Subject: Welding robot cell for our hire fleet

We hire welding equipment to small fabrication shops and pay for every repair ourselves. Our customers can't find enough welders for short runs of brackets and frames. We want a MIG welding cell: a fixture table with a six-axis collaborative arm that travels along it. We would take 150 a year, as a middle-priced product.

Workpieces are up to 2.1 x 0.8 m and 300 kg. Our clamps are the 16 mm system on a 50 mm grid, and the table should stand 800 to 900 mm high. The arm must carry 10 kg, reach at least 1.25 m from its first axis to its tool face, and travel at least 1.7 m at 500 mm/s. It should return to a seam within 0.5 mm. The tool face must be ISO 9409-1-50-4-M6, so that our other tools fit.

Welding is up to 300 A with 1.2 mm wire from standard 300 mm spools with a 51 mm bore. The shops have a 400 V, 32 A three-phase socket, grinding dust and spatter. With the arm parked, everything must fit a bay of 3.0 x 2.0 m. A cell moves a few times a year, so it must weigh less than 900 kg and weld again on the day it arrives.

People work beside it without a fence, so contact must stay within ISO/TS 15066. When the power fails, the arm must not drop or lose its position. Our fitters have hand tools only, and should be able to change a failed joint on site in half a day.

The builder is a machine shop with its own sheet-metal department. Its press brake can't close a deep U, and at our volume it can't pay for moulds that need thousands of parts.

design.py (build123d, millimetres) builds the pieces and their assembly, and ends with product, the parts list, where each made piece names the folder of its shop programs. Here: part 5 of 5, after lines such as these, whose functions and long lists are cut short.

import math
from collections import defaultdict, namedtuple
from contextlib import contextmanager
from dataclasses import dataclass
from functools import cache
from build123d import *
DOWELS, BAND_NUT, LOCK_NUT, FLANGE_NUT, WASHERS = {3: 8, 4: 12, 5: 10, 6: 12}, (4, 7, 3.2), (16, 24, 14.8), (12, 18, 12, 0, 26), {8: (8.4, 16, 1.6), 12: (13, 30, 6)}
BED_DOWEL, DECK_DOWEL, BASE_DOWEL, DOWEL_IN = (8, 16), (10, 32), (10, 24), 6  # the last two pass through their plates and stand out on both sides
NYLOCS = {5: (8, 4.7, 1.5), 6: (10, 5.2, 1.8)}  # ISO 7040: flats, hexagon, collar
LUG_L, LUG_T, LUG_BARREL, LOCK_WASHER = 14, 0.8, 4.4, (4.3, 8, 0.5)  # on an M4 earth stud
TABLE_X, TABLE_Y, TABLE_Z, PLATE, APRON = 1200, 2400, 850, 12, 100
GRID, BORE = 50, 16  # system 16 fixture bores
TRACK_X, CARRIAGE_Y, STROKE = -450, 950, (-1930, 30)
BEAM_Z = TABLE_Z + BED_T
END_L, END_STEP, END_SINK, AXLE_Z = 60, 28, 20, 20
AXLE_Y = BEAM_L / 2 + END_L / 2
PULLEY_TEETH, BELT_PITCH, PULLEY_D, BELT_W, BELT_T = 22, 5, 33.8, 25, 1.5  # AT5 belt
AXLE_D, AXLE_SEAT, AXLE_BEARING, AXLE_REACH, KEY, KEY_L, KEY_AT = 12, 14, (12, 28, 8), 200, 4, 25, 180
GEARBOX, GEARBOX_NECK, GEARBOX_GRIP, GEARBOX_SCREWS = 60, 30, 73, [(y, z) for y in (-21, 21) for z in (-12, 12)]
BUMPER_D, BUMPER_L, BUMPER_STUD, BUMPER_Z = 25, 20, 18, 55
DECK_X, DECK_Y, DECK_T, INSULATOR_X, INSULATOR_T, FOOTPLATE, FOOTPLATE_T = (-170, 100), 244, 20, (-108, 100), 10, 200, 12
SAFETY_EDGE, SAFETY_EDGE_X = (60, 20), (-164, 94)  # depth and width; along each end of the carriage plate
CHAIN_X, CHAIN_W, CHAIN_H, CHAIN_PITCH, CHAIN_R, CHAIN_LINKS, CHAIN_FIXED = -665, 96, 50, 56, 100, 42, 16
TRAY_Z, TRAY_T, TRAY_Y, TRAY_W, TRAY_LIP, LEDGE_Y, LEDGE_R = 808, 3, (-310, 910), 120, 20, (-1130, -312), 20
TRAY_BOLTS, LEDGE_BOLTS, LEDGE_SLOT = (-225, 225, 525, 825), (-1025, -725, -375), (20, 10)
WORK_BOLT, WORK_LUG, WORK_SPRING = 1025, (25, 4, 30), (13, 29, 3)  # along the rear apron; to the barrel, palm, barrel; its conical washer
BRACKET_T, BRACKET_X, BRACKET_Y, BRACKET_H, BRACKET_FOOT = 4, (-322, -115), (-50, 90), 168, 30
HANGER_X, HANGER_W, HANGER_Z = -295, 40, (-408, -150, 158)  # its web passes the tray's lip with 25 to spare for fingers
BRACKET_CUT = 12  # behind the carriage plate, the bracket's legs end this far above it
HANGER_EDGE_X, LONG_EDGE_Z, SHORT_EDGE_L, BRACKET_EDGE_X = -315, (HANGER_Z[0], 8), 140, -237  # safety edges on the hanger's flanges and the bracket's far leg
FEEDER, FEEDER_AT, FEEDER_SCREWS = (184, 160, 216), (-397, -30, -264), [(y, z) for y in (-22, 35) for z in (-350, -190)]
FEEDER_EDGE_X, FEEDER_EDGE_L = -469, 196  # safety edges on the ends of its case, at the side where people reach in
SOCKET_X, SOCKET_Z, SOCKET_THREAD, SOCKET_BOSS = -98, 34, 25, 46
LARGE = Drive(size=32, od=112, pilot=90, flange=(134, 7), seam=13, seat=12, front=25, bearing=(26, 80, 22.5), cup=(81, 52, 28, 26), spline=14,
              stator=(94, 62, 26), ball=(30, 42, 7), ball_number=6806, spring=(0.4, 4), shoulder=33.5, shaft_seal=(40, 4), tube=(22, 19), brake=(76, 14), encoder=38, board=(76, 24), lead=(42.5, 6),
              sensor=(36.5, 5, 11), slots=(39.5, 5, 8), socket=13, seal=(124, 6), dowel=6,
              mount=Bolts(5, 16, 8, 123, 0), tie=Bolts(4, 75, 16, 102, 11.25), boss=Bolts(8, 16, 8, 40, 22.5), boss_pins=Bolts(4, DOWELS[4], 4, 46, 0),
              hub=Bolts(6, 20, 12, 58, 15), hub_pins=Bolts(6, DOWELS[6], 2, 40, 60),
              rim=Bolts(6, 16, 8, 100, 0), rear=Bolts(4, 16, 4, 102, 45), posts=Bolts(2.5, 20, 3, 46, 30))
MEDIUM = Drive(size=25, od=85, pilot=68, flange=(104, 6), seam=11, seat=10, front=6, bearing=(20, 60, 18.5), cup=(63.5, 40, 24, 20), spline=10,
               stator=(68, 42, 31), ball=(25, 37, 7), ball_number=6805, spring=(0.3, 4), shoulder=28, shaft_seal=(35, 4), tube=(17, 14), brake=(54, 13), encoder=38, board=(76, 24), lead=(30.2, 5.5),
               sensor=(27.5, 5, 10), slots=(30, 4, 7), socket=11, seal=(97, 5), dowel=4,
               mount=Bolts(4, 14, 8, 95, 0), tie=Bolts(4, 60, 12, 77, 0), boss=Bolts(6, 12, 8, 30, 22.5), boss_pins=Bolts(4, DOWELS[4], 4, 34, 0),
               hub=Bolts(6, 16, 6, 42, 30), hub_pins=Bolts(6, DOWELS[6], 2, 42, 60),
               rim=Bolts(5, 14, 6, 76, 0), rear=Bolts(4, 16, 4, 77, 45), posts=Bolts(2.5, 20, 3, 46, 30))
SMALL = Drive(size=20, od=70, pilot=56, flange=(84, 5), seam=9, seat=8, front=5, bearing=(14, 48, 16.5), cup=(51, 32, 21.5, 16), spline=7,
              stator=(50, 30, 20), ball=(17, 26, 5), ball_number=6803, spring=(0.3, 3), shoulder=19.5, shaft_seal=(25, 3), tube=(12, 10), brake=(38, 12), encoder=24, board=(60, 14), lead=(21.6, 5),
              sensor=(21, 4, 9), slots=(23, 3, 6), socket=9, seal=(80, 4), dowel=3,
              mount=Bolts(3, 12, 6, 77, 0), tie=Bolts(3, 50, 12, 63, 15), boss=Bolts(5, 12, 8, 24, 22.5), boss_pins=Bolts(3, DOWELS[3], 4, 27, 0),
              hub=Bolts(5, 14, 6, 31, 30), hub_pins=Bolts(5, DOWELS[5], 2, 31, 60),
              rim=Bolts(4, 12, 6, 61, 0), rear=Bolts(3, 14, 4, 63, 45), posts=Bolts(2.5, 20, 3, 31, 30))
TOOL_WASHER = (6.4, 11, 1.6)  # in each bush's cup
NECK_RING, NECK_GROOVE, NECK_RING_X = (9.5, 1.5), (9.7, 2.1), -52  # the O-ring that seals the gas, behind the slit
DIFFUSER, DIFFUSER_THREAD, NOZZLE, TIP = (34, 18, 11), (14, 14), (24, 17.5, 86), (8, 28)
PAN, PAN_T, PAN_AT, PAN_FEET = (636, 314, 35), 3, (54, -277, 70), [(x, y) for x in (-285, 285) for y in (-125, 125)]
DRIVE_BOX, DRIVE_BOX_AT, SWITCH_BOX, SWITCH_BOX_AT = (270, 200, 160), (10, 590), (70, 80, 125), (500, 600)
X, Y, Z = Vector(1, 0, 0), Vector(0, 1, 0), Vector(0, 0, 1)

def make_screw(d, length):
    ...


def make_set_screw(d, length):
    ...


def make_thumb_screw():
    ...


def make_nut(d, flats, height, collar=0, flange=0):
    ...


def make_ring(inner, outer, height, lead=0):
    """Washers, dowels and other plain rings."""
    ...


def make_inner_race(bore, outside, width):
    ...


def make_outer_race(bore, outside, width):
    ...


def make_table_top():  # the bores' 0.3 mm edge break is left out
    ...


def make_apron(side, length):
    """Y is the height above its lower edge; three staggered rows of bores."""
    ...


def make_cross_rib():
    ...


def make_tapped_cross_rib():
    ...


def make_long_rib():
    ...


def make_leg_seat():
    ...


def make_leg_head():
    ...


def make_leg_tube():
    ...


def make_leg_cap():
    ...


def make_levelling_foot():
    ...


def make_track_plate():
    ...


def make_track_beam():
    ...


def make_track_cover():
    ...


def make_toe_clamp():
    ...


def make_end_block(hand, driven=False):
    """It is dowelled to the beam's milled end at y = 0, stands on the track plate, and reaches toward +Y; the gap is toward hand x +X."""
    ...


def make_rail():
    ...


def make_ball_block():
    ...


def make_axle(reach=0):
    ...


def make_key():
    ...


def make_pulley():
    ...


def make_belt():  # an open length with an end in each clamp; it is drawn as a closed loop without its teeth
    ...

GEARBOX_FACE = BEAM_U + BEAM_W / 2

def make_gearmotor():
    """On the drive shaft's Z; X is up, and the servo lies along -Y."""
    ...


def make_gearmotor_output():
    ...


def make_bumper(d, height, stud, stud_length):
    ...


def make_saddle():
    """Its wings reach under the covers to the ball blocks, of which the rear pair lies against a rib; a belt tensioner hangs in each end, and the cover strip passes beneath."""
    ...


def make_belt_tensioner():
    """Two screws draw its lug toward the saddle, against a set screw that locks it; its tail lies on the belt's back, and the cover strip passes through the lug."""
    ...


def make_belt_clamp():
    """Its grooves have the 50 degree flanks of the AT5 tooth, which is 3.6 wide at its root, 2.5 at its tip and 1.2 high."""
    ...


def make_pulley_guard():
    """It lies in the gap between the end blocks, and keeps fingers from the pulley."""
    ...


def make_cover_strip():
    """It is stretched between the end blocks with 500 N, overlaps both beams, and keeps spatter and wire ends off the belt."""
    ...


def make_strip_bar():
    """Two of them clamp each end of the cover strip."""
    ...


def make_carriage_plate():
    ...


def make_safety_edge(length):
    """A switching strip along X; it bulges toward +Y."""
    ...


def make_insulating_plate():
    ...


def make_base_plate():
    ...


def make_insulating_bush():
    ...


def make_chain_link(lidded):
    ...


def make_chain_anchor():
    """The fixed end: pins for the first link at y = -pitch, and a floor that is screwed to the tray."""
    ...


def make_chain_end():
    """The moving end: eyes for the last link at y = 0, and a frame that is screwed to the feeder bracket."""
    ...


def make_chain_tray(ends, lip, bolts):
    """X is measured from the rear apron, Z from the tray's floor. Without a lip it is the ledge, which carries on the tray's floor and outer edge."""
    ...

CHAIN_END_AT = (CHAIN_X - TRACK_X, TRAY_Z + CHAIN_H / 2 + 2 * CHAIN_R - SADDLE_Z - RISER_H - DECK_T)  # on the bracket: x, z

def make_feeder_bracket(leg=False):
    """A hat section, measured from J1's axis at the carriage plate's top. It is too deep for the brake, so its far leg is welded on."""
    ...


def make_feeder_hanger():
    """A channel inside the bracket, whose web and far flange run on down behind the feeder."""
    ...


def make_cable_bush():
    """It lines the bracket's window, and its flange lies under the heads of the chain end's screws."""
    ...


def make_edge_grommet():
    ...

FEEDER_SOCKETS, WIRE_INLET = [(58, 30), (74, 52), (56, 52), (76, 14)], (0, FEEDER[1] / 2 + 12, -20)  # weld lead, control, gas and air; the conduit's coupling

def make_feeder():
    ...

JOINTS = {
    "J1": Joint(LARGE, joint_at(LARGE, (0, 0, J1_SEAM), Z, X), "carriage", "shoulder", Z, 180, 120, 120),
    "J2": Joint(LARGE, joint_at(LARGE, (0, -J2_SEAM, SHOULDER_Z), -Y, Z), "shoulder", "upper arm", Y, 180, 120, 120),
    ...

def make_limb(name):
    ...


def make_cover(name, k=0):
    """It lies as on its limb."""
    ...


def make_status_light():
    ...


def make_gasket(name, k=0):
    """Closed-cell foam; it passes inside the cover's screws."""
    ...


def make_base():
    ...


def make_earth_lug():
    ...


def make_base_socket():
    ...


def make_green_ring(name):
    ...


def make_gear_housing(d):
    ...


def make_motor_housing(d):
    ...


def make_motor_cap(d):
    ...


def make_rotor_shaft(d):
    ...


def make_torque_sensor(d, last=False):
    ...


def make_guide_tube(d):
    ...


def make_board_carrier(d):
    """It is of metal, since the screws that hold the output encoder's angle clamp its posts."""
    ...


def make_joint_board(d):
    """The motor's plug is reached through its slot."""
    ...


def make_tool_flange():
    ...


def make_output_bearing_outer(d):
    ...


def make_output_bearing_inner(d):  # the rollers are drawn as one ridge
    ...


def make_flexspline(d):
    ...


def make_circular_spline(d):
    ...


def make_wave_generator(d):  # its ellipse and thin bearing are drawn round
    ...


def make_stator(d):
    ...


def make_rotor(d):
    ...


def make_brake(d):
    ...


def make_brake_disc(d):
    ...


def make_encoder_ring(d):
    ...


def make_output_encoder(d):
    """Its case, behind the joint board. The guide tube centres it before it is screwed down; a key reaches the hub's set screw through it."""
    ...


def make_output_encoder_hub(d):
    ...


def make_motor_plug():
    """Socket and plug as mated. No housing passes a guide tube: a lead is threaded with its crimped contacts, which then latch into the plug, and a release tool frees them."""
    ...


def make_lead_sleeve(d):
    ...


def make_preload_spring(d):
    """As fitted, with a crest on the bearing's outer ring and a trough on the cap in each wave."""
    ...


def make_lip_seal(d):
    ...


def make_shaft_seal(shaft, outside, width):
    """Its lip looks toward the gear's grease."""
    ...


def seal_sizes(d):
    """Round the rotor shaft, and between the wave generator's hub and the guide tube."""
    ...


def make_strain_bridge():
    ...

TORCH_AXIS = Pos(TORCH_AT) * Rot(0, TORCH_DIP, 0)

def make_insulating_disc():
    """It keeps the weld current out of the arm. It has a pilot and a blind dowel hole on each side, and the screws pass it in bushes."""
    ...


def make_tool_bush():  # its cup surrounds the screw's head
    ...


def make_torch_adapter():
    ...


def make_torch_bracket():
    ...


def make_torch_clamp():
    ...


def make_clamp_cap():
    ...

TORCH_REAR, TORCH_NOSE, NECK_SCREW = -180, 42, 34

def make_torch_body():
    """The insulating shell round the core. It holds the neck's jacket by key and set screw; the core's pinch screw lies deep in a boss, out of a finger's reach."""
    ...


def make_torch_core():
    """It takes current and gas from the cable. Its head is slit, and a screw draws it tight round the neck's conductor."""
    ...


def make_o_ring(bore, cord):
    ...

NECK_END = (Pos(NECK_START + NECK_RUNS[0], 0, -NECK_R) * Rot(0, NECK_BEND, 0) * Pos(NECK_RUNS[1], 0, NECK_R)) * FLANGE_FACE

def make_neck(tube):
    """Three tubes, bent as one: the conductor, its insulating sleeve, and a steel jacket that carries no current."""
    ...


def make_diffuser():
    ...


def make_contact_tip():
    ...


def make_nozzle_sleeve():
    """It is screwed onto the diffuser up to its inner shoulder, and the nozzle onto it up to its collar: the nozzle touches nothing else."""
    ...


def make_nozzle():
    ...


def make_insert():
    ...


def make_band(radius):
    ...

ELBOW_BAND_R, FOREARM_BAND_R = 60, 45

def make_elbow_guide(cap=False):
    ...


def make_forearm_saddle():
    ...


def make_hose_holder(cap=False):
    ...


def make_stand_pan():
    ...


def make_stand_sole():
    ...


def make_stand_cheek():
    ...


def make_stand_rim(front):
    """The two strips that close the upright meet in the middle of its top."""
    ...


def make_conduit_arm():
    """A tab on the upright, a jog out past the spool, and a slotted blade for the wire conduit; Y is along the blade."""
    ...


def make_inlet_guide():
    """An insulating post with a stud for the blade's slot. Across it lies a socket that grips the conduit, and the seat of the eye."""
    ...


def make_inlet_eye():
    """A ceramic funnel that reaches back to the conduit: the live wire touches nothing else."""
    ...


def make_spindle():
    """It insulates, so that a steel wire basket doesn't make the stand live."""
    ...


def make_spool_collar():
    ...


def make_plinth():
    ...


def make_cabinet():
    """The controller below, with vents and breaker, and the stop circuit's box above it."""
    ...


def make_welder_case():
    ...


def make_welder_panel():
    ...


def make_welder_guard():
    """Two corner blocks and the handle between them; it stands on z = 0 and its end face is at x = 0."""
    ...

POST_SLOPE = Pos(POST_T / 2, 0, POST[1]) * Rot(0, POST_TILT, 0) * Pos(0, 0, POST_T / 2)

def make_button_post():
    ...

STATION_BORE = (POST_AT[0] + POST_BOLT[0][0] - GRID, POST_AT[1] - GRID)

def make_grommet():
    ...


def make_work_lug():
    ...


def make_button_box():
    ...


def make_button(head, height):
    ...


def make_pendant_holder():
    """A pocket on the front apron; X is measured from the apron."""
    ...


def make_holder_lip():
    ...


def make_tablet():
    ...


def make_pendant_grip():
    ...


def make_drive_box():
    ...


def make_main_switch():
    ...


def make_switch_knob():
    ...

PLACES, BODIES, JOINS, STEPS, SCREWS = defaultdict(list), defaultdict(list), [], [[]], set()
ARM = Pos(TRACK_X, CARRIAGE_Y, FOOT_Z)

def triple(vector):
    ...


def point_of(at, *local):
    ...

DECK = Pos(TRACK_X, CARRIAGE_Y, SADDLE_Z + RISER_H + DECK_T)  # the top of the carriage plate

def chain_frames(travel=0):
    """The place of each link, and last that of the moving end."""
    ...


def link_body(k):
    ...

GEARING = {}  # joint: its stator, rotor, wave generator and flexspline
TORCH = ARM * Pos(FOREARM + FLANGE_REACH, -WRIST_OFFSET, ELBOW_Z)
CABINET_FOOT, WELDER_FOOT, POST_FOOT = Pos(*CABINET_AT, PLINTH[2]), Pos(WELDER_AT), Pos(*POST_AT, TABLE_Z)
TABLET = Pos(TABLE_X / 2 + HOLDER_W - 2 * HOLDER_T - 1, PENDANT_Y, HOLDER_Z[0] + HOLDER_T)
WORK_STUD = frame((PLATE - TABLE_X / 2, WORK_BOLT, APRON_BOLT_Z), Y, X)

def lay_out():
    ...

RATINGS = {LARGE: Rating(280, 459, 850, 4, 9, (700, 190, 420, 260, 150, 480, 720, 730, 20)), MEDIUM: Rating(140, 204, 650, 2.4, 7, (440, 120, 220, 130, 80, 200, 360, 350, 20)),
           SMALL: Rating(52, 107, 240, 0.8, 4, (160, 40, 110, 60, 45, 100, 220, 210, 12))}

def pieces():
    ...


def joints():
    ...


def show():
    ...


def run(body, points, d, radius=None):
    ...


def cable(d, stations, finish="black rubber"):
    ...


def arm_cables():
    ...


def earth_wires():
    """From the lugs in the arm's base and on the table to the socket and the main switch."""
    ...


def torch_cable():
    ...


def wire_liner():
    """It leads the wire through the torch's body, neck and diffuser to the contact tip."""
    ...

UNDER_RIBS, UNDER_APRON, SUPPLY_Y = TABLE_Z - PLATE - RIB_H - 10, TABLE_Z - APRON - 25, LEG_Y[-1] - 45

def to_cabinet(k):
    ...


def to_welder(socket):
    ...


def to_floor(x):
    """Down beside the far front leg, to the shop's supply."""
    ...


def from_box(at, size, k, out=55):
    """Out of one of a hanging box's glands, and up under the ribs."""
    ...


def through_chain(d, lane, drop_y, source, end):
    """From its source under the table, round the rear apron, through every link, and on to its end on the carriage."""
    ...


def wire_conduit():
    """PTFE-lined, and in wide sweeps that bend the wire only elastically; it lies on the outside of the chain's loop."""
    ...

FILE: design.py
def safety_edge_cables():
    """From the stop circuit through the edges in turn: the carriage plate's far and near one, the hanger's near and far one, the bracket's, and the feeder's far and near one, which has the end resistor."""
    y, top = (DECK_Y + SAFETY_EDGE[0]) / 2, (SAFETY_EDGE[1] - DECK_T) / 2
    feed = [point_of(DECK, -104, *p) for p in ((45, CHAIN_END_AT[1] - 15), (y, CHAIN_END_AT[1] - 15), (y, top))]
    link = [point_of(DECK, -111.5, *p) for p in ((y, top), (y, top + 14), (-y, top + 14), (-y, top))]
    side, near, far, low = HANGER_EDGE_X + SAFETY_EDGE[1] / 2, BRACKET_Y[0] - 20, BRACKET_Y[1] + 20, -DECK_T - 10
    case_far, case_near = (FEEDER_AT[1] + end * (FEEDER[1] / 2 + 12) for end in (1, -1))
    outside, level, entry, foot = HANGER_X - HANGER_W - 17, BRACKET_CUT + SAFETY_EDGE[1] / 2, FEEDER_AT[2] + 74, FEEDER_AT[2] - FEEDER_EDGE_L / 2
    onward = [[(SAFETY_EDGE_X[0], -y, -DECK_T / 2), (side + 25, -y, -DECK_T / 2), (side + 25, near, low), (side, near, low)],
              [(side, near, low - 15), (side + 17, near, low - 15), (side + 17, far, low - 15), (side, far, low - 15)],
              [(side, far, -DECK_T), (side + 25, far, -DECK_T), (side + 25, far, BRACKET_CUT)],
              [(BRACKET_EDGE_X - SHORT_EDGE_L / 2, far, level), (outside, far, level), (outside, case_far, entry), (FEEDER_EDGE_X + SAFETY_EDGE[1] / 2, case_far, entry)],
              [(FEEDER_EDGE_X, case_far, foot), (FEEDER_EDGE_X, case_far, foot - 20), (FEEDER_EDGE_X, case_near, foot - 20), (FEEDER_EDGE_X, case_near, foot)]]
    return [through_chain(5, (13, 15), 925, to_cabinet(1), feed), *(cable(4, run("carriage", way, 4)) for way in [link, *([point_of(DECK, *p) for p in way] for way in onward)])]


def cell_cables():
    high = point_of(DECK, 0, 0, CHAIN_END_AT[1]).Z
    feeder = [[Vector(p.X, p.Y, high + dz), p] for at, dz in zip(FEEDER_SOCKETS, (0, -13, 13, -15))
              for p in [point_of(DECK * Pos(FEEDER_AT), *at, FEEDER[2] / 2 + 4)]]
    motor = point_of(Pos(TRACK_X, AXLE_Y, BEAM_Z + AXLE_Z), -GEARBOX_FACE - GEARBOX_NECK - GEARBOX / 2, -165, GEARBOX / 2 + 5)
    drop_x, drop_y, bore = CHAIN_X - 24, motor.Y + 60, STATION_BORE
    amplifier, switch = (DRIVE_BOX_AT, DRIVE_BOX), (SWITCH_BOX_AT, SWITCH_BOX)
    mains, lug = from_box(*switch, 0, 85)[:2], point_of(WORK_STUD, WORK_LUG[0], 0, WORK_LUG[2])
    x, _, z = mains[1]
    fixed = [
        (17, mains + [(x, SUPPLY_Y - 70, z), (x + 70, SUPPLY_Y, z), (x + 70, SUPPLY_Y, 0)]),  # supply, 5 x 6 mm2
        (17, from_box(*switch, 2, 85)[:2] + [(x, 700, UNDER_RIBS)] + to_welder("mains")),
        (8, from_box(*switch, 1) + to_cabinet(0)),
        (8, from_box(*amplifier, 2) + to_cabinet(5)),  # supply, bus and stop channels of the track's amplifier
        (8, from_box(*amplifier, 0) + [(-350, drop_y, UNDER_RIBS), (-500, drop_y, UNDER_APRON), (drop_x, drop_y, UNDER_APRON), (drop_x, drop_y, motor.Z), (motor.X, drop_y, motor.Z), motor]),
        (7, to_cabinet(4)[::-1] + to_welder("bus")),
        (16, [lug, lug + 80 * X, (-300, lug.Y + 20, UNDER_RIBS)] + to_welder("work")),
        (5, [point_of(POST_FOOT * POST_SLOPE, 52, -GRID, 0), (*bore, TABLE_Z + 35), (*bore, TABLE_Z - 50), (bore[0] - 90, bore[1] - 100, UNDER_RIBS)] + to_cabinet(2)),
        (7, [point_of(TABLET, -45, -40, 52), point_of(TABLET, -45, -40, 20), point_of(TABLET, -150, -40, 20), (400, 600, UNDER_RIBS)] + to_cabinet(3)),
    ]
    return [
        *(cable(d, run("table", points, d)) for d, points in fixed),
        through_chain(14, (12, 0), 965, to_cabinet(6), [point_of(ARM, SOCKET_X - 60, 0, SOCKET_Z)]),
        through_chain(16, (-12, 0), 985, to_welder("weld"), feeder[0]),
        through_chain(8, (0, 13), 945, to_welder("feeder"), feeder[1]),
        through_chain(8, (0, -13), 1005, to_floor(440), feeder[2]),  # shielding gas
        through_chain(6, (-13, 15), 1025, to_floor(425), feeder[3]),  # air for the wire brake
    ]


def cables():
    return [*arm_cables(), torch_cable(), wire_liner(), wire_conduit(), *cell_cables(), *safety_edge_cables(), *earth_wires()]


if __name__ == "__main__":
    lay_out()
    assembly = Compound(children=[
        *[at * make_table_top() for at in PLACES["Table top"]],  # Table top
        *[at * make_apron(TABLE_Y, TABLE_Y) for at in PLACES["Long apron"]],  # Long apron
        *[at * make_apron(TABLE_X, TABLE_X - 2 * PLATE) for at in PLACES["Short apron"]],  # Short apron
        *[at * make_cross_rib() for at in PLACES["Cross rib"]],  # Cross rib
        *[at * make_tapped_cross_rib() for at in PLACES["Tapped cross rib"]],  # Tapped cross rib
        *[at * make_long_rib() for at in PLACES["Long rib"]],  # Long rib
        *[at * make_leg_seat() for at in PLACES["Leg seat"]],  # Leg seat
        *[at * make_leg_tube() for at in PLACES["Leg tube"]],  # Leg tube
        *[at * make_leg_head() for at in PLACES["Leg head"]],  # Leg head
        *[at * make_leg_cap() for at in PLACES["Leg cap"]],  # Leg cap
        *[at * make_levelling_foot() for at in PLACES["Levelling foot"]],  # Levelling foot
        *[at * make_nut(*LOCK_NUT) for at in PLACES["Lock nut"]],  # Lock nut
        *[at * make_track_plate() for at in PLACES["Track plate"]],  # Track plate
        *[at * make_track_beam() for at in PLACES["Track beam"]],  # Track beam
        *[at * make_toe_clamp() for at in PLACES["Toe clamp"]],  # Toe clamp
        *[at * make_rail() for at in PLACES["Rail"]],  # Rail
        *[at * make_ball_block() for at in PLACES["Ball block"]],  # Ball block
        *[at * make_saddle() for at in PLACES["Saddle"]],  # Saddle
        *[at * make_track_cover() for at in PLACES["Track cover"]],  # Track cover
        *[at * make_belt_tensioner() for at in PLACES["Belt tensioner"]],  # Belt tensioner
        *[at * make_belt_clamp() for at in PLACES["Belt clamp"]],  # Belt clamp
        *[at * make_axle(AXLE_REACH) for at in PLACES["Drive shaft"]],  # Drive shaft
        *[at * make_key() for at in PLACES["Key"]],  # Key
        *[at * make_pulley() for at in PLACES["Pulley"]],  # Pulley
        *[at * make_inner_race(*AXLE_BEARING) for at in PLACES["Bearing 6001 inner ring"]],  # Bearing 6001 inner ring
        *[at * make_outer_race(*AXLE_BEARING) for at in PLACES["Bearing 6001 outer ring"]],  # Bearing 6001 outer ring
        *[at * make_end_block(-1) for at in PLACES["Right end block"]],  # Right end block
        *[at * make_end_block(1, driven=True) for at in PLACES["Drive end block"]],  # Drive end block
        *[at * make_bumper(BUMPER_D, BUMPER_L, 6, BUMPER_STUD) for at in PLACES["Bumper"]],  # Bumper
        *[at * make_gearmotor() for at in PLACES["Track gearmotor"]],  # Track gearmotor
        *[at * make_gearmotor_output() for at in PLACES["Track gearmotor output"]],  # Track gearmotor output
        *[at * make_axle() for at in PLACES["Idler shaft"]],  # Idler shaft
        *[at * make_end_block(1) for at in PLACES["Left end block"]],  # Left end block
        *[at * make_belt() for at in PLACES["Belt"]],  # Belt
        *[at * make_pulley_guard() for at in PLACES["Pulley guard"]],  # Pulley guard
        *[at * make_strip_bar() for at in PLACES["Strip bar"]],  # Strip bar
        *[at * make_cover_strip() for at in PLACES["Cover strip"]],  # Cover strip
        *[at * make_carriage_plate() for at in PLACES["Carriage plate"]],  # Carriage plate
        *[at * make_safety_edge(SAFETY_EDGE_X[1] - SAFETY_EDGE_X[0]) for at in PLACES["Safety edge"]],  # Safety edge
        *[at * make_safety_edge(LONG_EDGE_Z[1] - LONG_EDGE_Z[0]) for at in PLACES["Long safety edge"]],  # Long safety edge
        *[at * make_safety_edge(SHORT_EDGE_L) for at in PLACES["Short safety edge"]],  # Short safety edge
        *[at * make_safety_edge(FEEDER_EDGE_L) for at in PLACES["Feeder safety edge"]],  # Feeder safety edge
        *[at * make_insulating_plate() for at in PLACES["Insulating plate"]],  # Insulating plate
        *[at * make_base_plate() for at in PLACES["Base plate"]],  # Base plate
        *[at * make_insulating_bush() for at in PLACES["Insulating bush"]],  # Insulating bush
        *[at * make_base() for at in PLACES["Base"]],  # Base
        *[at * make_ring(*LOCK_WASHER) for at in PLACES["Lock washer"]],  # Lock washer
        *[at * make_earth_lug() for at in PLACES["Earth lug"]],  # Earth lug
        *[at * make_base_socket() for at in PLACES["Base socket"]],  # Base socket
        *[at * make_green_ring("base") for at in PLACES["Base ring"]],  # Base ring
        *[at * make_output_bearing_outer(LARGE) for at in PLACES["Large output bearing outer ring"]],  # Large output bearing outer ring
        *[at * make_output_bearing_inner(LARGE) for at in PLACES["Large output bearing inner ring"]],  # Large output bearing inner ring
        *[at * make_gear_housing(LARGE) for at in PLACES["Large gear housing"]],  # Large gear housing
        *[at * make_flexspline(LARGE) for at in PLACES["Large flexspline"]],  # Large flexspline
        *[at * make_circular_spline(LARGE) for at in PLACES["Large circular spline"]],  # Large circular spline
        *[at * make_motor_housing(LARGE) for at in PLACES["Large motor housing"]],  # Large motor housing
        *[at * make_stator(LARGE) for at in PLACES["Large stator"]],  # Large stator
        *[at * make_rotor_shaft(LARGE) for at in PLACES["Large rotor shaft"]],  # Large rotor shaft
        *[at * make_rotor(LARGE) for at in PLACES["Large rotor"]],  # Large rotor
        *[at * make_inner_race(*LARGE.ball) for at in PLACES["Bearing 6806 inner ring"]],  # Bearing 6806 inner ring
        *[at * make_outer_race(*LARGE.ball) for at in PLACES["Bearing 6806 outer ring"]],  # Bearing 6806 outer ring
        *[at * make_motor_cap(LARGE) for at in PLACES["Large motor cap"]],  # Large motor cap
        *[at * make_preload_spring(LARGE) for at in PLACES["Large wave spring"]],  # Large wave spring
        *[at * make_brake(LARGE) for at in PLACES["Large brake"]],  # Large brake
        *[at * make_brake_disc(LARGE) for at in PLACES["Large brake disc"]],  # Large brake disc
        *[at * make_lead_sleeve(LARGE) for at in PLACES["Large lead sleeve"]],  # Large lead sleeve
        *[at * make_motor_plug() for at in PLACES["Motor plug"]],  # Motor plug
        *[at * make_encoder_ring(LARGE) for at in PLACES["Large encoder ring"]],  # Large encoder ring
        *[at * make_board_carrier(LARGE) for at in PLACES["Large board carrier"]],  # Large board carrier
        *[at * make_joint_board(LARGE) for at in PLACES["Large joint board"]],  # Large joint board
        *[at * make_wave_generator(LARGE) for at in PLACES["Large wave generator"]],  # Large wave generator
        *[at * make_shaft_seal(*seal_sizes(LARGE)["shaft seal"]) for at in PLACES["Large shaft seal"]],  # Large shaft seal
        *[at * make_shaft_seal(*seal_sizes(LARGE)["tube seal"]) for at in PLACES["Large tube seal"]],  # Large tube seal
        *[at * make_output_encoder(LARGE) for at in PLACES["Large output encoder"]],  # Large output encoder

        *[at * make_output_encoder_hub(LARGE) for at in PLACES["Large output encoder hub"]],  # Large output encoder hub
        *[at * make_guide_tube(LARGE) for at in PLACES["Large guide tube"]],  # Large guide tube
        *[at * make_limb("shoulder") for at in PLACES["Shoulder"]],  # Shoulder
        *[at * make_torque_sensor(LARGE) for at in PLACES["Large torque sensor"]],  # Large torque sensor
        *[at * make_strain_bridge() for at in PLACES["Strain bridge"]],  # Strain bridge
        *[at * make_lip_seal(LARGE) for at in PLACES["Large lip seal"]],  # Large lip seal
        *[at * make_limb("upper arm") for at in PLACES["Upper arm"]],  # Upper arm
        *[at * make_output_bearing_outer(MEDIUM) for at in PLACES["Medium output bearing outer ring"]],  # Medium output bearing outer ring
        *[at * make_output_bearing_inner(MEDIUM) for at in PLACES["Medium output bearing inner ring"]],  # Medium output bearing inner ring
        *[at * make_gear_housing(MEDIUM) for at in PLACES["Medium gear housing"]],  # Medium gear housing
        *[at * make_flexspline(MEDIUM) for at in PLACES["Medium flexspline"]],  # Medium flexspline
        *[at * make_circular_spline(MEDIUM) for at in PLACES["Medium circular spline"]],  # Medium circular spline
        *[at * make_motor_housing(MEDIUM) for at in PLACES["Medium motor housing"]],  # Medium motor housing
        *[at * make_stator(MEDIUM) for at in PLACES["Medium stator"]],  # Medium stator
        *[at * make_rotor_shaft(MEDIUM) for at in PLACES["Medium rotor shaft"]],  # Medium rotor shaft
        *[at * make_rotor(MEDIUM) for at in PLACES["Medium rotor"]],  # Medium rotor
        *[at * make_inner_race(*MEDIUM.ball) for at in PLACES["Bearing 6805 inner ring"]],  # Bearing 6805 inner ring
        *[at * make_outer_race(*MEDIUM.ball) for at in PLACES["Bearing 6805 outer ring"]],  # Bearing 6805 outer ring
        *[at * make_motor_cap(MEDIUM) for at in PLACES["Medium motor cap"]],  # Medium motor cap
        *[at * make_preload_spring(MEDIUM) for at in PLACES["Medium wave spring"]],  # Medium wave spring
        *[at * make_brake(MEDIUM) for at in PLACES["Medium brake"]],  # Medium brake
        *[at * make_brake_disc(MEDIUM) for at in PLACES["Medium brake disc"]],  # Medium brake disc
        *[at * make_lead_sleeve(MEDIUM) for at in PLACES["Medium lead sleeve"]],  # Medium lead sleeve
        *[at * make_encoder_ring(MEDIUM) for at in PLACES["Medium encoder ring"]],  # Medium encoder ring
        *[at * make_wave_generator(MEDIUM) for at in PLACES["Medium wave generator"]],  # Medium wave generator
        *[at * make_shaft_seal(*seal_sizes(MEDIUM)["shaft seal"]) for at in PLACES["Medium shaft seal"]],  # Medium shaft seal
        *[at * make_shaft_seal(*seal_sizes(MEDIUM)["tube seal"]) for at in PLACES["Medium tube seal"]],  # Medium tube seal
        *[at * make_output_encoder(MEDIUM) for at in PLACES["Medium output encoder"]],  # Medium output encoder
        *[at * make_output_encoder_hub(MEDIUM) for at in PLACES["Medium output encoder hub"]],  # Medium output encoder hub
        *[at * make_guide_tube(MEDIUM) for at in PLACES["Medium guide tube"]],  # Medium guide tube
        *[at * make_limb("elbow") for at in PLACES["Elbow"]],  # Elbow
        *[at * make_torque_sensor(MEDIUM) for at in PLACES["Medium torque sensor"]],  # Medium torque sensor
        *[at * make_lip_seal(MEDIUM) for at in PLACES["Medium lip seal"]],  # Medium lip seal
        *[at * make_green_ring("elbow") for at in PLACES["Elbow ring"]],  # Elbow ring
        *[at * make_output_bearing_outer(SMALL) for at in PLACES["Small output bearing outer ring"]],  # Small output bearing outer ring
        *[at * make_output_bearing_inner(SMALL) for at in PLACES["Small output bearing inner ring"]],  # Small output bearing inner ring
        *[at * make_gear_housing(SMALL) for at in PLACES["Small gear housing"]],  # Small gear housing
        *[at * make_flexspline(SMALL) for at in PLACES["Small flexspline"]],  # Small flexspline
        *[at * make_circular_spline(SMALL) for at in PLACES["Small circular spline"]],  # Small circular spline
        *[at * make_motor_housing(SMALL) for at in PLACES["Small motor housing"]],  # Small motor housing
        *[at * make_stator(SMALL) for at in PLACES["Small stator"]],  # Small stator
        *[at * make_rotor_shaft(SMALL) for at in PLACES["Small rotor shaft"]],  # Small rotor shaft
        *[at * make_rotor(SMALL) for at in PLACES["Small rotor"]],  # Small rotor
        *[at * make_inner_race(*SMALL.ball) for at in PLACES["Bearing 6803 inner ring"]],  # Bearing 6803 inner ring
        *[at * make_outer_race(*SMALL.ball) for at in PLACES["Bearing 6803 outer ring"]],  # Bearing 6803 outer ring
        *[at * make_motor_cap(SMALL) for at in PLACES["Small motor cap"]],  # Small motor cap
        *[at * make_preload_spring(SMALL) for at in PLACES["Small wave spring"]],  # Small wave spring
        *[at * make_brake(SMALL) for at in PLACES["Small brake"]],  # Small brake
        *[at * make_brake_disc(SMALL) for at in PLACES["Small brake disc"]],  # Small brake disc
        *[at * make_lead_sleeve(SMALL) for at in PLACES["Small lead sleeve"]],  # Small lead sleeve
        *[at * make_encoder_ring(SMALL) for at in PLACES["Small encoder ring"]],  # Small encoder ring
        *[at * make_board_carrier(SMALL) for at in PLACES["Small board carrier"]],  # Small board carrier
        *[at * make_joint_board(SMALL) for at in PLACES["Small joint board"]],  # Small joint board
        *[at * make_wave_generator(SMALL) for at in PLACES["Small wave generator"]],  # Small wave generator
        *[at * make_shaft_seal(*seal_sizes(SMALL)["shaft seal"]) for at in PLACES["Small shaft seal"]],  # Small shaft seal
        *[at * make_shaft_seal(*seal_sizes(SMALL)["tube seal"]) for at in PLACES["Small tube seal"]],  # Small tube seal
        *[at * make_output_encoder(SMALL) for at in PLACES["Small output encoder"]],  # Small output encoder
        *[at * make_output_encoder_hub(SMALL) for at in PLACES["Small output encoder hub"]],  # Small output encoder hub
        *[at * make_guide_tube(SMALL) for at in PLACES["Small guide tube"]],  # Small guide tube
        *[at * make_limb("forearm") for at in PLACES["Forearm"]],  # Forearm
        *[at * make_torque_sensor(SMALL) for at in PLACES["Small torque sensor"]],  # Small torque sensor
        *[at * make_lip_seal(SMALL) for at in PLACES["Small lip seal"]],  # Small lip seal
        *[at * make_limb("wrist") for at in PLACES["Wrist"]],  # Wrist
        *[at * make_torque_sensor(SMALL, last=True) for at in PLACES["Flange torque sensor"]],  # Flange torque sensor
        *[at * make_tool_flange() for at in PLACES["Tool flange"]],  # Tool flange
        *[at * make_green_ring("flange") for at in PLACES["Flange ring"]],  # Flange ring
        *[at * make_gasket("shoulder", 0) for at in PLACES["Shoulder gasket"]],  # Shoulder gasket
        *[at * make_cover("shoulder", 0) for at in PLACES["Shoulder cover"]],  # Shoulder cover
        *[at * make_status_light() for at in PLACES["Status light"]],  # Status light
        *[at * make_gasket("upper arm", 0) for at in PLACES["Lower gasket"]],  # Lower gasket
        *[at * make_cover("upper arm", 0) for at in PLACES["Lower cover"]],  # Lower cover
        *[at * make_gasket("upper arm", 1) for at in PLACES["Upper gasket"]],  # Upper gasket
        *[at * make_cover("upper arm", 1) for at in PLACES["Upper cover"]],  # Upper cover
        *[at * make_gasket("elbow", 0) for at in PLACES["Elbow gasket"]],  # Elbow gasket
        *[at * make_cover("elbow", 0) for at in PLACES["Elbow cover"]],  # Elbow cover
        *[at * make_gasket("forearm", 0) for at in PLACES["Forearm gasket"]],  # Forearm gasket
        *[at * make_cover("forearm", 0) for at in PLACES["Forearm cover"]],  # Forearm cover
        *[at * make_gasket("wrist", 0) for at in PLACES["Wrist gasket"]],  # Wrist gasket
        *[at * make_cover("wrist", 0) for at in PLACES["Wrist cover"]],  # Wrist cover
        *[at * make_insulating_disc() for at in PLACES["Insulating disc"]],  # Insulating disc
        *[at * make_torch_adapter() for at in PLACES["Torch adapter"]],  # Torch adapter
        *[at * make_torch_bracket() for at in PLACES["Torch bracket"]],  # Torch bracket
        *[at * make_tool_bush() for at in PLACES["Tool bush"]],  # Tool bush
        *[at * make_torch_clamp() for at in PLACES["Torch clamp"]],  # Torch clamp
        *[at * make_torch_body() for at in PLACES["Torch body"]],  # Torch body
        *[at * make_torch_core() for at in PLACES["Torch core"]],  # Torch core
        *[at * make_clamp_cap() for at in PLACES["Clamp cap"]],  # Clamp cap
        *[at * make_neck("jacket") for at in PLACES["Neck jacket"]],  # Neck jacket
        *[at * make_neck("sleeve") for at in PLACES["Neck sleeve"]],  # Neck sleeve
        *[at * make_neck("conductor") for at in PLACES["Neck conductor"]],  # Neck conductor
        *[at * make_o_ring(*NECK_RING) for at in PLACES["Neck O-ring"]],  # Neck O-ring
        *[at * make_diffuser() for at in PLACES["Diffuser"]],  # Diffuser
        *[at * make_contact_tip() for at in PLACES["Contact tip"]],  # Contact tip
        *[at * make_nozzle() for at in PLACES["Nozzle"]],  # Nozzle
        *[at * make_nozzle_sleeve() for at in PLACES["Nozzle sleeve"]],  # Nozzle sleeve
        *[at * make_elbow_guide() for at in PLACES["Elbow guide"]],  # Elbow guide
        *[at * make_nut(*BAND_NUT) for at in PLACES["Nut M4"]],  # Nut M4
        *[at * make_band(ELBOW_BAND_R) for at in PLACES["Elbow band"]],  # Elbow band
        *[at * make_forearm_saddle() for at in PLACES["Forearm saddle"]],  # Forearm saddle
        *[at * make_insert() for at in PLACES["Insert"]],  # Insert
        *[at * make_band(FOREARM_BAND_R) for at in PLACES["Forearm band"]],  # Forearm band
        *[at * make_hose_holder() for at in PLACES["Hose holder"]],  # Hose holder
        *[at * make_hose_holder(cap=True) for at in PLACES["Hose holder cap"]],  # Hose holder cap
        *[at * make_elbow_guide(cap=True) for at in PLACES["Elbow guide cap"]],  # Elbow guide cap
        *[at * make_chain_tray(TRAY_Y, TRAY_LIP, TRAY_BOLTS) for at in PLACES["Chain tray"]],  # Chain tray
        *[at * make_nut(*FLANGE_NUT) for at in PLACES["Flange nut"]],  # Flange nut
        *[at * make_chain_tray(LEDGE_Y, 0, LEDGE_BOLTS) for at in PLACES["Chain ledge"]],  # Chain ledge
        *[at * make_feeder_bracket() for at in PLACES["Feeder bracket"]],  # Feeder bracket
        *[at * make_feeder_bracket(leg=True) for at in PLACES["Bracket leg"]],  # Bracket leg
        *[at * make_feeder_hanger() for at in PLACES["Feeder hanger"]],  # Feeder hanger
        *[at * make_nut(6, *NYLOCS[6]) for at in PLACES["Nyloc M6"]],  # Nyloc M6
        *[at * make_edge_grommet() for at in PLACES["Edge grommet"]],  # Edge grommet
        *[at * make_feeder() for at in PLACES["Wire feeder"]],  # Wire feeder
        *[at * make_chain_end() for at in PLACES["Chain end"]],  # Chain end
        *[at * make_cable_bush() for at in PLACES["Cable bush"]],  # Cable bush
        *[at * make_chain_anchor() for at in PLACES["Chain anchor"]],  # Chain anchor
        *[at * make_nut(5, *NYLOCS[5]) for at in PLACES["Nyloc M5"]],  # Nyloc M5
        *[at * make_chain_link(lidded=True) for at in PLACES["Lidded chain link"]],  # Lidded chain link
        *[at * make_chain_link(lidded=False) for at in PLACES["Open chain link"]],  # Open chain link
        *[at * make_pendant_holder() for at in PLACES["Pendant holder"]],  # Pendant holder
        *[at * make_holder_lip() for at in PLACES["Holder lip"]],  # Holder lip
        *[at * make_work_lug() for at in PLACES["Work lug"]],  # Work lug
        *[at * make_grommet() for at in PLACES["Grommet"]],  # Grommet
        *[at * make_drive_box() for at in PLACES["Track amplifier"]],  # Track amplifier
        *[at * make_main_switch() for at in PLACES["Main switch"]],  # Main switch
        *[at * make_switch_knob() for at in PLACES["Switch knob"]],  # Switch knob
        *[at * make_plinth() for at in PLACES["Plinth"]],  # Plinth
        *[at * make_cabinet() for at in PLACES["Control cabinet"]],  # Control cabinet
        *[at * make_welder_case() for at in PLACES["Welder case"]],  # Welder case
        *[at * make_welder_panel() for at in PLACES["Welder panel"]],  # Welder panel
        *[at * make_welder_guard() for at in PLACES["Welder guard"]],  # Welder guard
        *[at * make_stand_pan() for at in PLACES["Stand pan"]],  # Stand pan
        *[at * make_bumper(32, PAN_AT[2] - PAN_T, 6, 12) for at in PLACES["Stand foot"]],  # Stand foot
        *[at * make_stand_sole() for at in PLACES["Stand sole"]],  # Stand sole
        *[at * make_stand_cheek() for at in PLACES["Stand cheek"]],  # Stand cheek
        *[at * make_stand_rim(front=True) for at in PLACES["Front rim"]],  # Front rim
        *[at * make_stand_rim(front=False) for at in PLACES["Rear rim"]],  # Rear rim
        *[at * make_conduit_arm() for at in PLACES["Conduit arm"]],  # Conduit arm
        *[at * make_inlet_guide() for at in PLACES["Inlet guide"]],  # Inlet guide
        *[at * make_inlet_eye() for at in PLACES["Inlet eye"]],  # Inlet eye
        *[at * make_spindle() for at in PLACES["Spindle"]],  # Spindle
        *[at * make_spool_collar() for at in PLACES["Spool collar"]],  # Spool collar
        *[at * make_thumb_screw() for at in PLACES["Thumb screw"]],  # Thumb screw
        *[at * make_button_post() for at in PLACES["Button post"]],  # Button post
        *[at * make_button_box() for at in PLACES["Button box"]],  # Button box
        *[at * make_button(40, 40) for at in PLACES["Stop button"]],  # Stop button
        *[at * make_button(24, 22) for at in PLACES["Reset button"]],  # Reset button
        *[at * make_tablet() for at in PLACES["Tablet"]],  # Tablet
        *[at * make_pendant_grip() for at in PLACES["Pendant grip"]],  # Pendant grip
        *[at * make_button(38, 26) for at in PLACES["Pendant stop"]],  # Pendant stop
        *[at * make_screw(2.5, 20) for at in PLACES["Screw M2.5x20"]],  # Screw M2.5x20
        *[at * make_screw(3, 10) for at in PLACES["Screw M3x10"]],  # Screw M3x10
        *[at * make_screw(3, 12) for at in PLACES["Screw M3x12"]],  # Screw M3x12
        *[at * make_screw(3, 14) for at in PLACES["Screw M3x14"]],  # Screw M3x14
        *[at * make_screw(3, 50) for at in PLACES["Screw M3x50"]],  # Screw M3x50
        *[at * make_screw(4, 10) for at in PLACES["Screw M4x10"]],  # Screw M4x10
        *[at * make_screw(4, 12) for at in PLACES["Screw M4x12"]],  # Screw M4x12
        *[at * make_screw(4, 14) for at in PLACES["Screw M4x14"]],  # Screw M4x14
        *[at * make_screw(4, 16) for at in PLACES["Screw M4x16"]],  # Screw M4x16
        *[at * make_screw(4, 20) for at in PLACES["Screw M4x20"]],  # Screw M4x20
        *[at * make_screw(4, 60) for at in PLACES["Screw M4x60"]],  # Screw M4x60
        *[at * make_screw(4, 75) for at in PLACES["Screw M4x75"]],  # Screw M4x75
        *[at * make_screw(5, 12) for at in PLACES["Screw M5x12"]],  # Screw M5x12
        *[at * make_screw(5, 14) for at in PLACES["Screw M5x14"]],  # Screw M5x14
        *[at * make_screw(5, 16) for at in PLACES["Screw M5x16"]],  # Screw M5x16
        *[at * make_screw(5, 20) for at in PLACES["Screw M5x20"]],  # Screw M5x20
        *[at * make_screw(5, 25) for at in PLACES["Screw M5x25"]],  # Screw M5x25
        *[at * make_screw(5, 80) for at in PLACES["Screw M5x80"]],  # Screw M5x80
        *[at * make_screw(6, 12) for at in PLACES["Screw M6x12"]],  # Screw M6x12
        *[at * make_screw(6, 16) for at in PLACES["Screw M6x16"]],  # Screw M6x16
        *[at * make_screw(6, 20) for at in PLACES["Screw M6x20"]],  # Screw M6x20
        *[at * make_screw(6, 25) for at in PLACES["Screw M6x25"]],  # Screw M6x25
        *[at * make_screw(6, 30) for at in PLACES["Screw M6x30"]],  # Screw M6x30
        *[at * make_screw(6, 40) for at in PLACES["Screw M6x40"]],  # Screw M6x40
        *[at * make_screw(6, 50) for at in PLACES["Screw M6x50"]],  # Screw M6x50
        *[at * make_screw(8, 12) for at in PLACES["Screw M8x12"]],  # Screw M8x12
        *[at * make_screw(8, 16) for at in PLACES["Screw M8x16"]],  # Screw M8x16
        *[at * make_screw(8, 20) for at in PLACES["Screw M8x20"]],  # Screw M8x20
        *[at * make_screw(8, 25) for at in PLACES["Screw M8x25"]],  # Screw M8x25
        *[at * make_screw(8, 40) for at in PLACES["Screw M8x40"]],  # Screw M8x40
        *[at * make_screw(10, 20) for at in PLACES["Screw M10x20"]],  # Screw M10x20
        *[at * make_screw(12, 30) for at in PLACES["Screw M12x30"]],  # Screw M12x30
        *[at * make_screw(12, 40) for at in PLACES["Screw M12x40"]],  # Screw M12x40
        *[at * make_screw(14, 35) for at in PLACES["Screw M14x35"]],  # Screw M14x35
        *[at * make_ring(0, 3, 8, 0.3) for at in PLACES["Dowel 3x8"]],  # Dowel 3x8
        *[at * make_ring(0, 4, 12, 0.4) for at in PLACES["Dowel 4x12"]],  # Dowel 4x12
        *[at * make_ring(0, 5, 10, 0.5) for at in PLACES["Dowel 5x10"]],  # Dowel 5x10
        *[at * make_ring(0, 6, 12, 0.6) for at in PLACES["Dowel 6x12"]],  # Dowel 6x12
        *[at * make_ring(0, *BED_DOWEL, 0.8) for at in PLACES["Dowel 8x16"]],  # Dowel 8x16
        *[at * make_ring(0, *BASE_DOWEL, 1) for at in PLACES["Dowel 10x24"]],  # Dowel 10x24
        *[at * make_ring(0, *DECK_DOWEL, 1) for at in PLACES["Dowel 10x32"]],  # Dowel 10x32
        *[at * make_set_screw(3, 3) for at in PLACES["Set screw M3x3"]],  # Set screw M3x3
        *[at * make_set_screw(5, 6) for at in PLACES["Set screw M5x6"]],  # Set screw M5x6
        *[at * make_set_screw(6, 12) for at in PLACES["Set screw M6x12"]],  # Set screw M6x12
        *[at * make_ring(*TOOL_WASHER) for at in PLACES["Washer M6"]],  # Washer M6
        *[at * make_ring(*WASHERS[8]) for at in PLACES["Washer M8"]],  # Washer M8
        *[at * make_ring(*WASHERS[12]) for at in PLACES["Washer M12"]],  # Washer M12
        *[at * make_ring(*WORK_SPRING) for at in PLACES["Conical washer"]],  # Conical washer
    ])

    product = {
        "name": "Welding cobot on a track and fixture table",
        "yearly": 150,
        "pieces": pieces(),
        "bodies": dict(BODIES),
        "joins": JOINS,
        "joints": joints(),
        "stops": [{"joint": "track", "at": STROKE[1], "between": ["Saddle-1", "Bumper-1"]}, {"joint": "track", "at": STROKE[0], "between": ["Saddle-1", "Bumper-3"]}],
        "loops": [{"between": [link_body(CHAIN_LINKS - 1), "carriage"], "at": triple(chain_frames()[-1].position), "axis": [1, 0, 0]}],
        "couples": [
            *({"follows": f"{name} rotor", "drive": name, "ratio": -j.ratio, "between": list(GEARING[name][2:]), "unit": True} for name, j in JOINTS.items()),
            {"follows": "drive pulley", "drive": "track", "ratio": 360 / (PULLEY_TEETH * BELT_PITCH), "between": ["Pulley-1", "Belt clamp-1"], "belt": "Belt-1"},
            {"follows": "idler pulley", "drive": "drive pulley", "between": ["Pulley-2", "Pulley-1"], "belt": "Belt-1"},
        ],
        "drives": [
            {"joint": "track", "by": ["Track gearmotor-1", "Track gearmotor output-1"], "rated": 650, "peak": 950, "speed": 500, "brake": True},  # the amplifier holds the peak to what the belt's teeth bear
            *({"joint": name, "by": list(GEARING[name][:2]), "rated": RATINGS[j.drive].rated, "peak": RATINGS[j.drive].peak, "speed": j.speed, "brake": True} for name, j in JOINTS.items()),
        ],
        "tools": [{"on": "Tool flange-1", "at": triple(TORCH.position), "payload_kg": 10}],
        # Supply: 400 V three-phase, 32 A, through the fused main switch; it feeds the power source (450 A at 38 V) and the controller (230 V, 10 A).
        # Controller: six-axis amplifier, 320 V link; 24 V 5 A for boards, brakes, light, pendant and stop circuit.
        # J1, J2 motors: amplifier, 5.5 A (12 A peak), 5 mm leads. J3: 4 A (7 A), 4.5 mm. J4 to J6: 1.6 A (4 A), 3.5 mm. All by the arm cable and the base's socket.
        # Each motor lead has an earth core and ends in a plug at its drive; the earth goes on to a lug on the motor, whose screws bond it to its link.
        # Bus: 24 V 0.2 A, RS-485 and the brake rail (24 V 1.6 A), from the socket through the six joint boards in turn.
        # Each joint board has two channels, each with its own processor, strain bridge (two 0.8 mm leads through the guide tube) and brake switch.
        # Channel A reads the motor's encoder ring, channel B the absolute output encoder. Brakes: 24 V, 0.17 to 0.38 A, from the brake rail through both switches.
        # Status light: 24 V 40 mA, from the J2 board. Track: amplifier under the table, 230 V 2.8 A (4.1 A peak); one hybrid cable to motor, brake and absolute encoder.
        # The controller stops all axes when a channel shows a contact, when two channels disagree, or when one of the seven safety edges is pressed (24 V, 5 mm cable through the chain).
        # It ends the track's runs 20 mm short of the bumpers.
        # It stores at every change which turn J3, J4 and J6 are in, for the start after a power cut.
        # Stop buttons of station and pendant: two channels to the controller's stop relays, which take the torque off all seven axes, cut the brake rail and stop the arc.
        # Welding: weld lead, 40 V 5 A feeder cable, wire conduit, gas and air through the chain to the feeder; work lead to its own lug on the table.
        # The wire is live from the spool on: the acetal spindle and the inlet guide's ceramic eye keep it from the stand.
        # The torch's shell and the neck's jacket are dead; the insulating disc and plate keep stray weld current out of the arm.
        # The torch cable carries current, wire, gas, the wire brake's air and the teach buttons' leads.
        "cables": cables(),
        "order": STEPS[0],
        "show": show(),
        "spec": {"grams": 771000, "volts": 400, "mates": [["Tool flange-1", "PCD 50"]],
                 "flows": [{"of": "argon", "bar": 0.2, "bore": 2, "in": triple(point_of(TORCH * TORCH_AXIS, TORCH_REAR + 5, 0, 0)),
                            "out": triple(point_of(TORCH * TORCH_AXIS * NECK_END, 0, 0, NOZZLE[2] - 3))}]},
    }
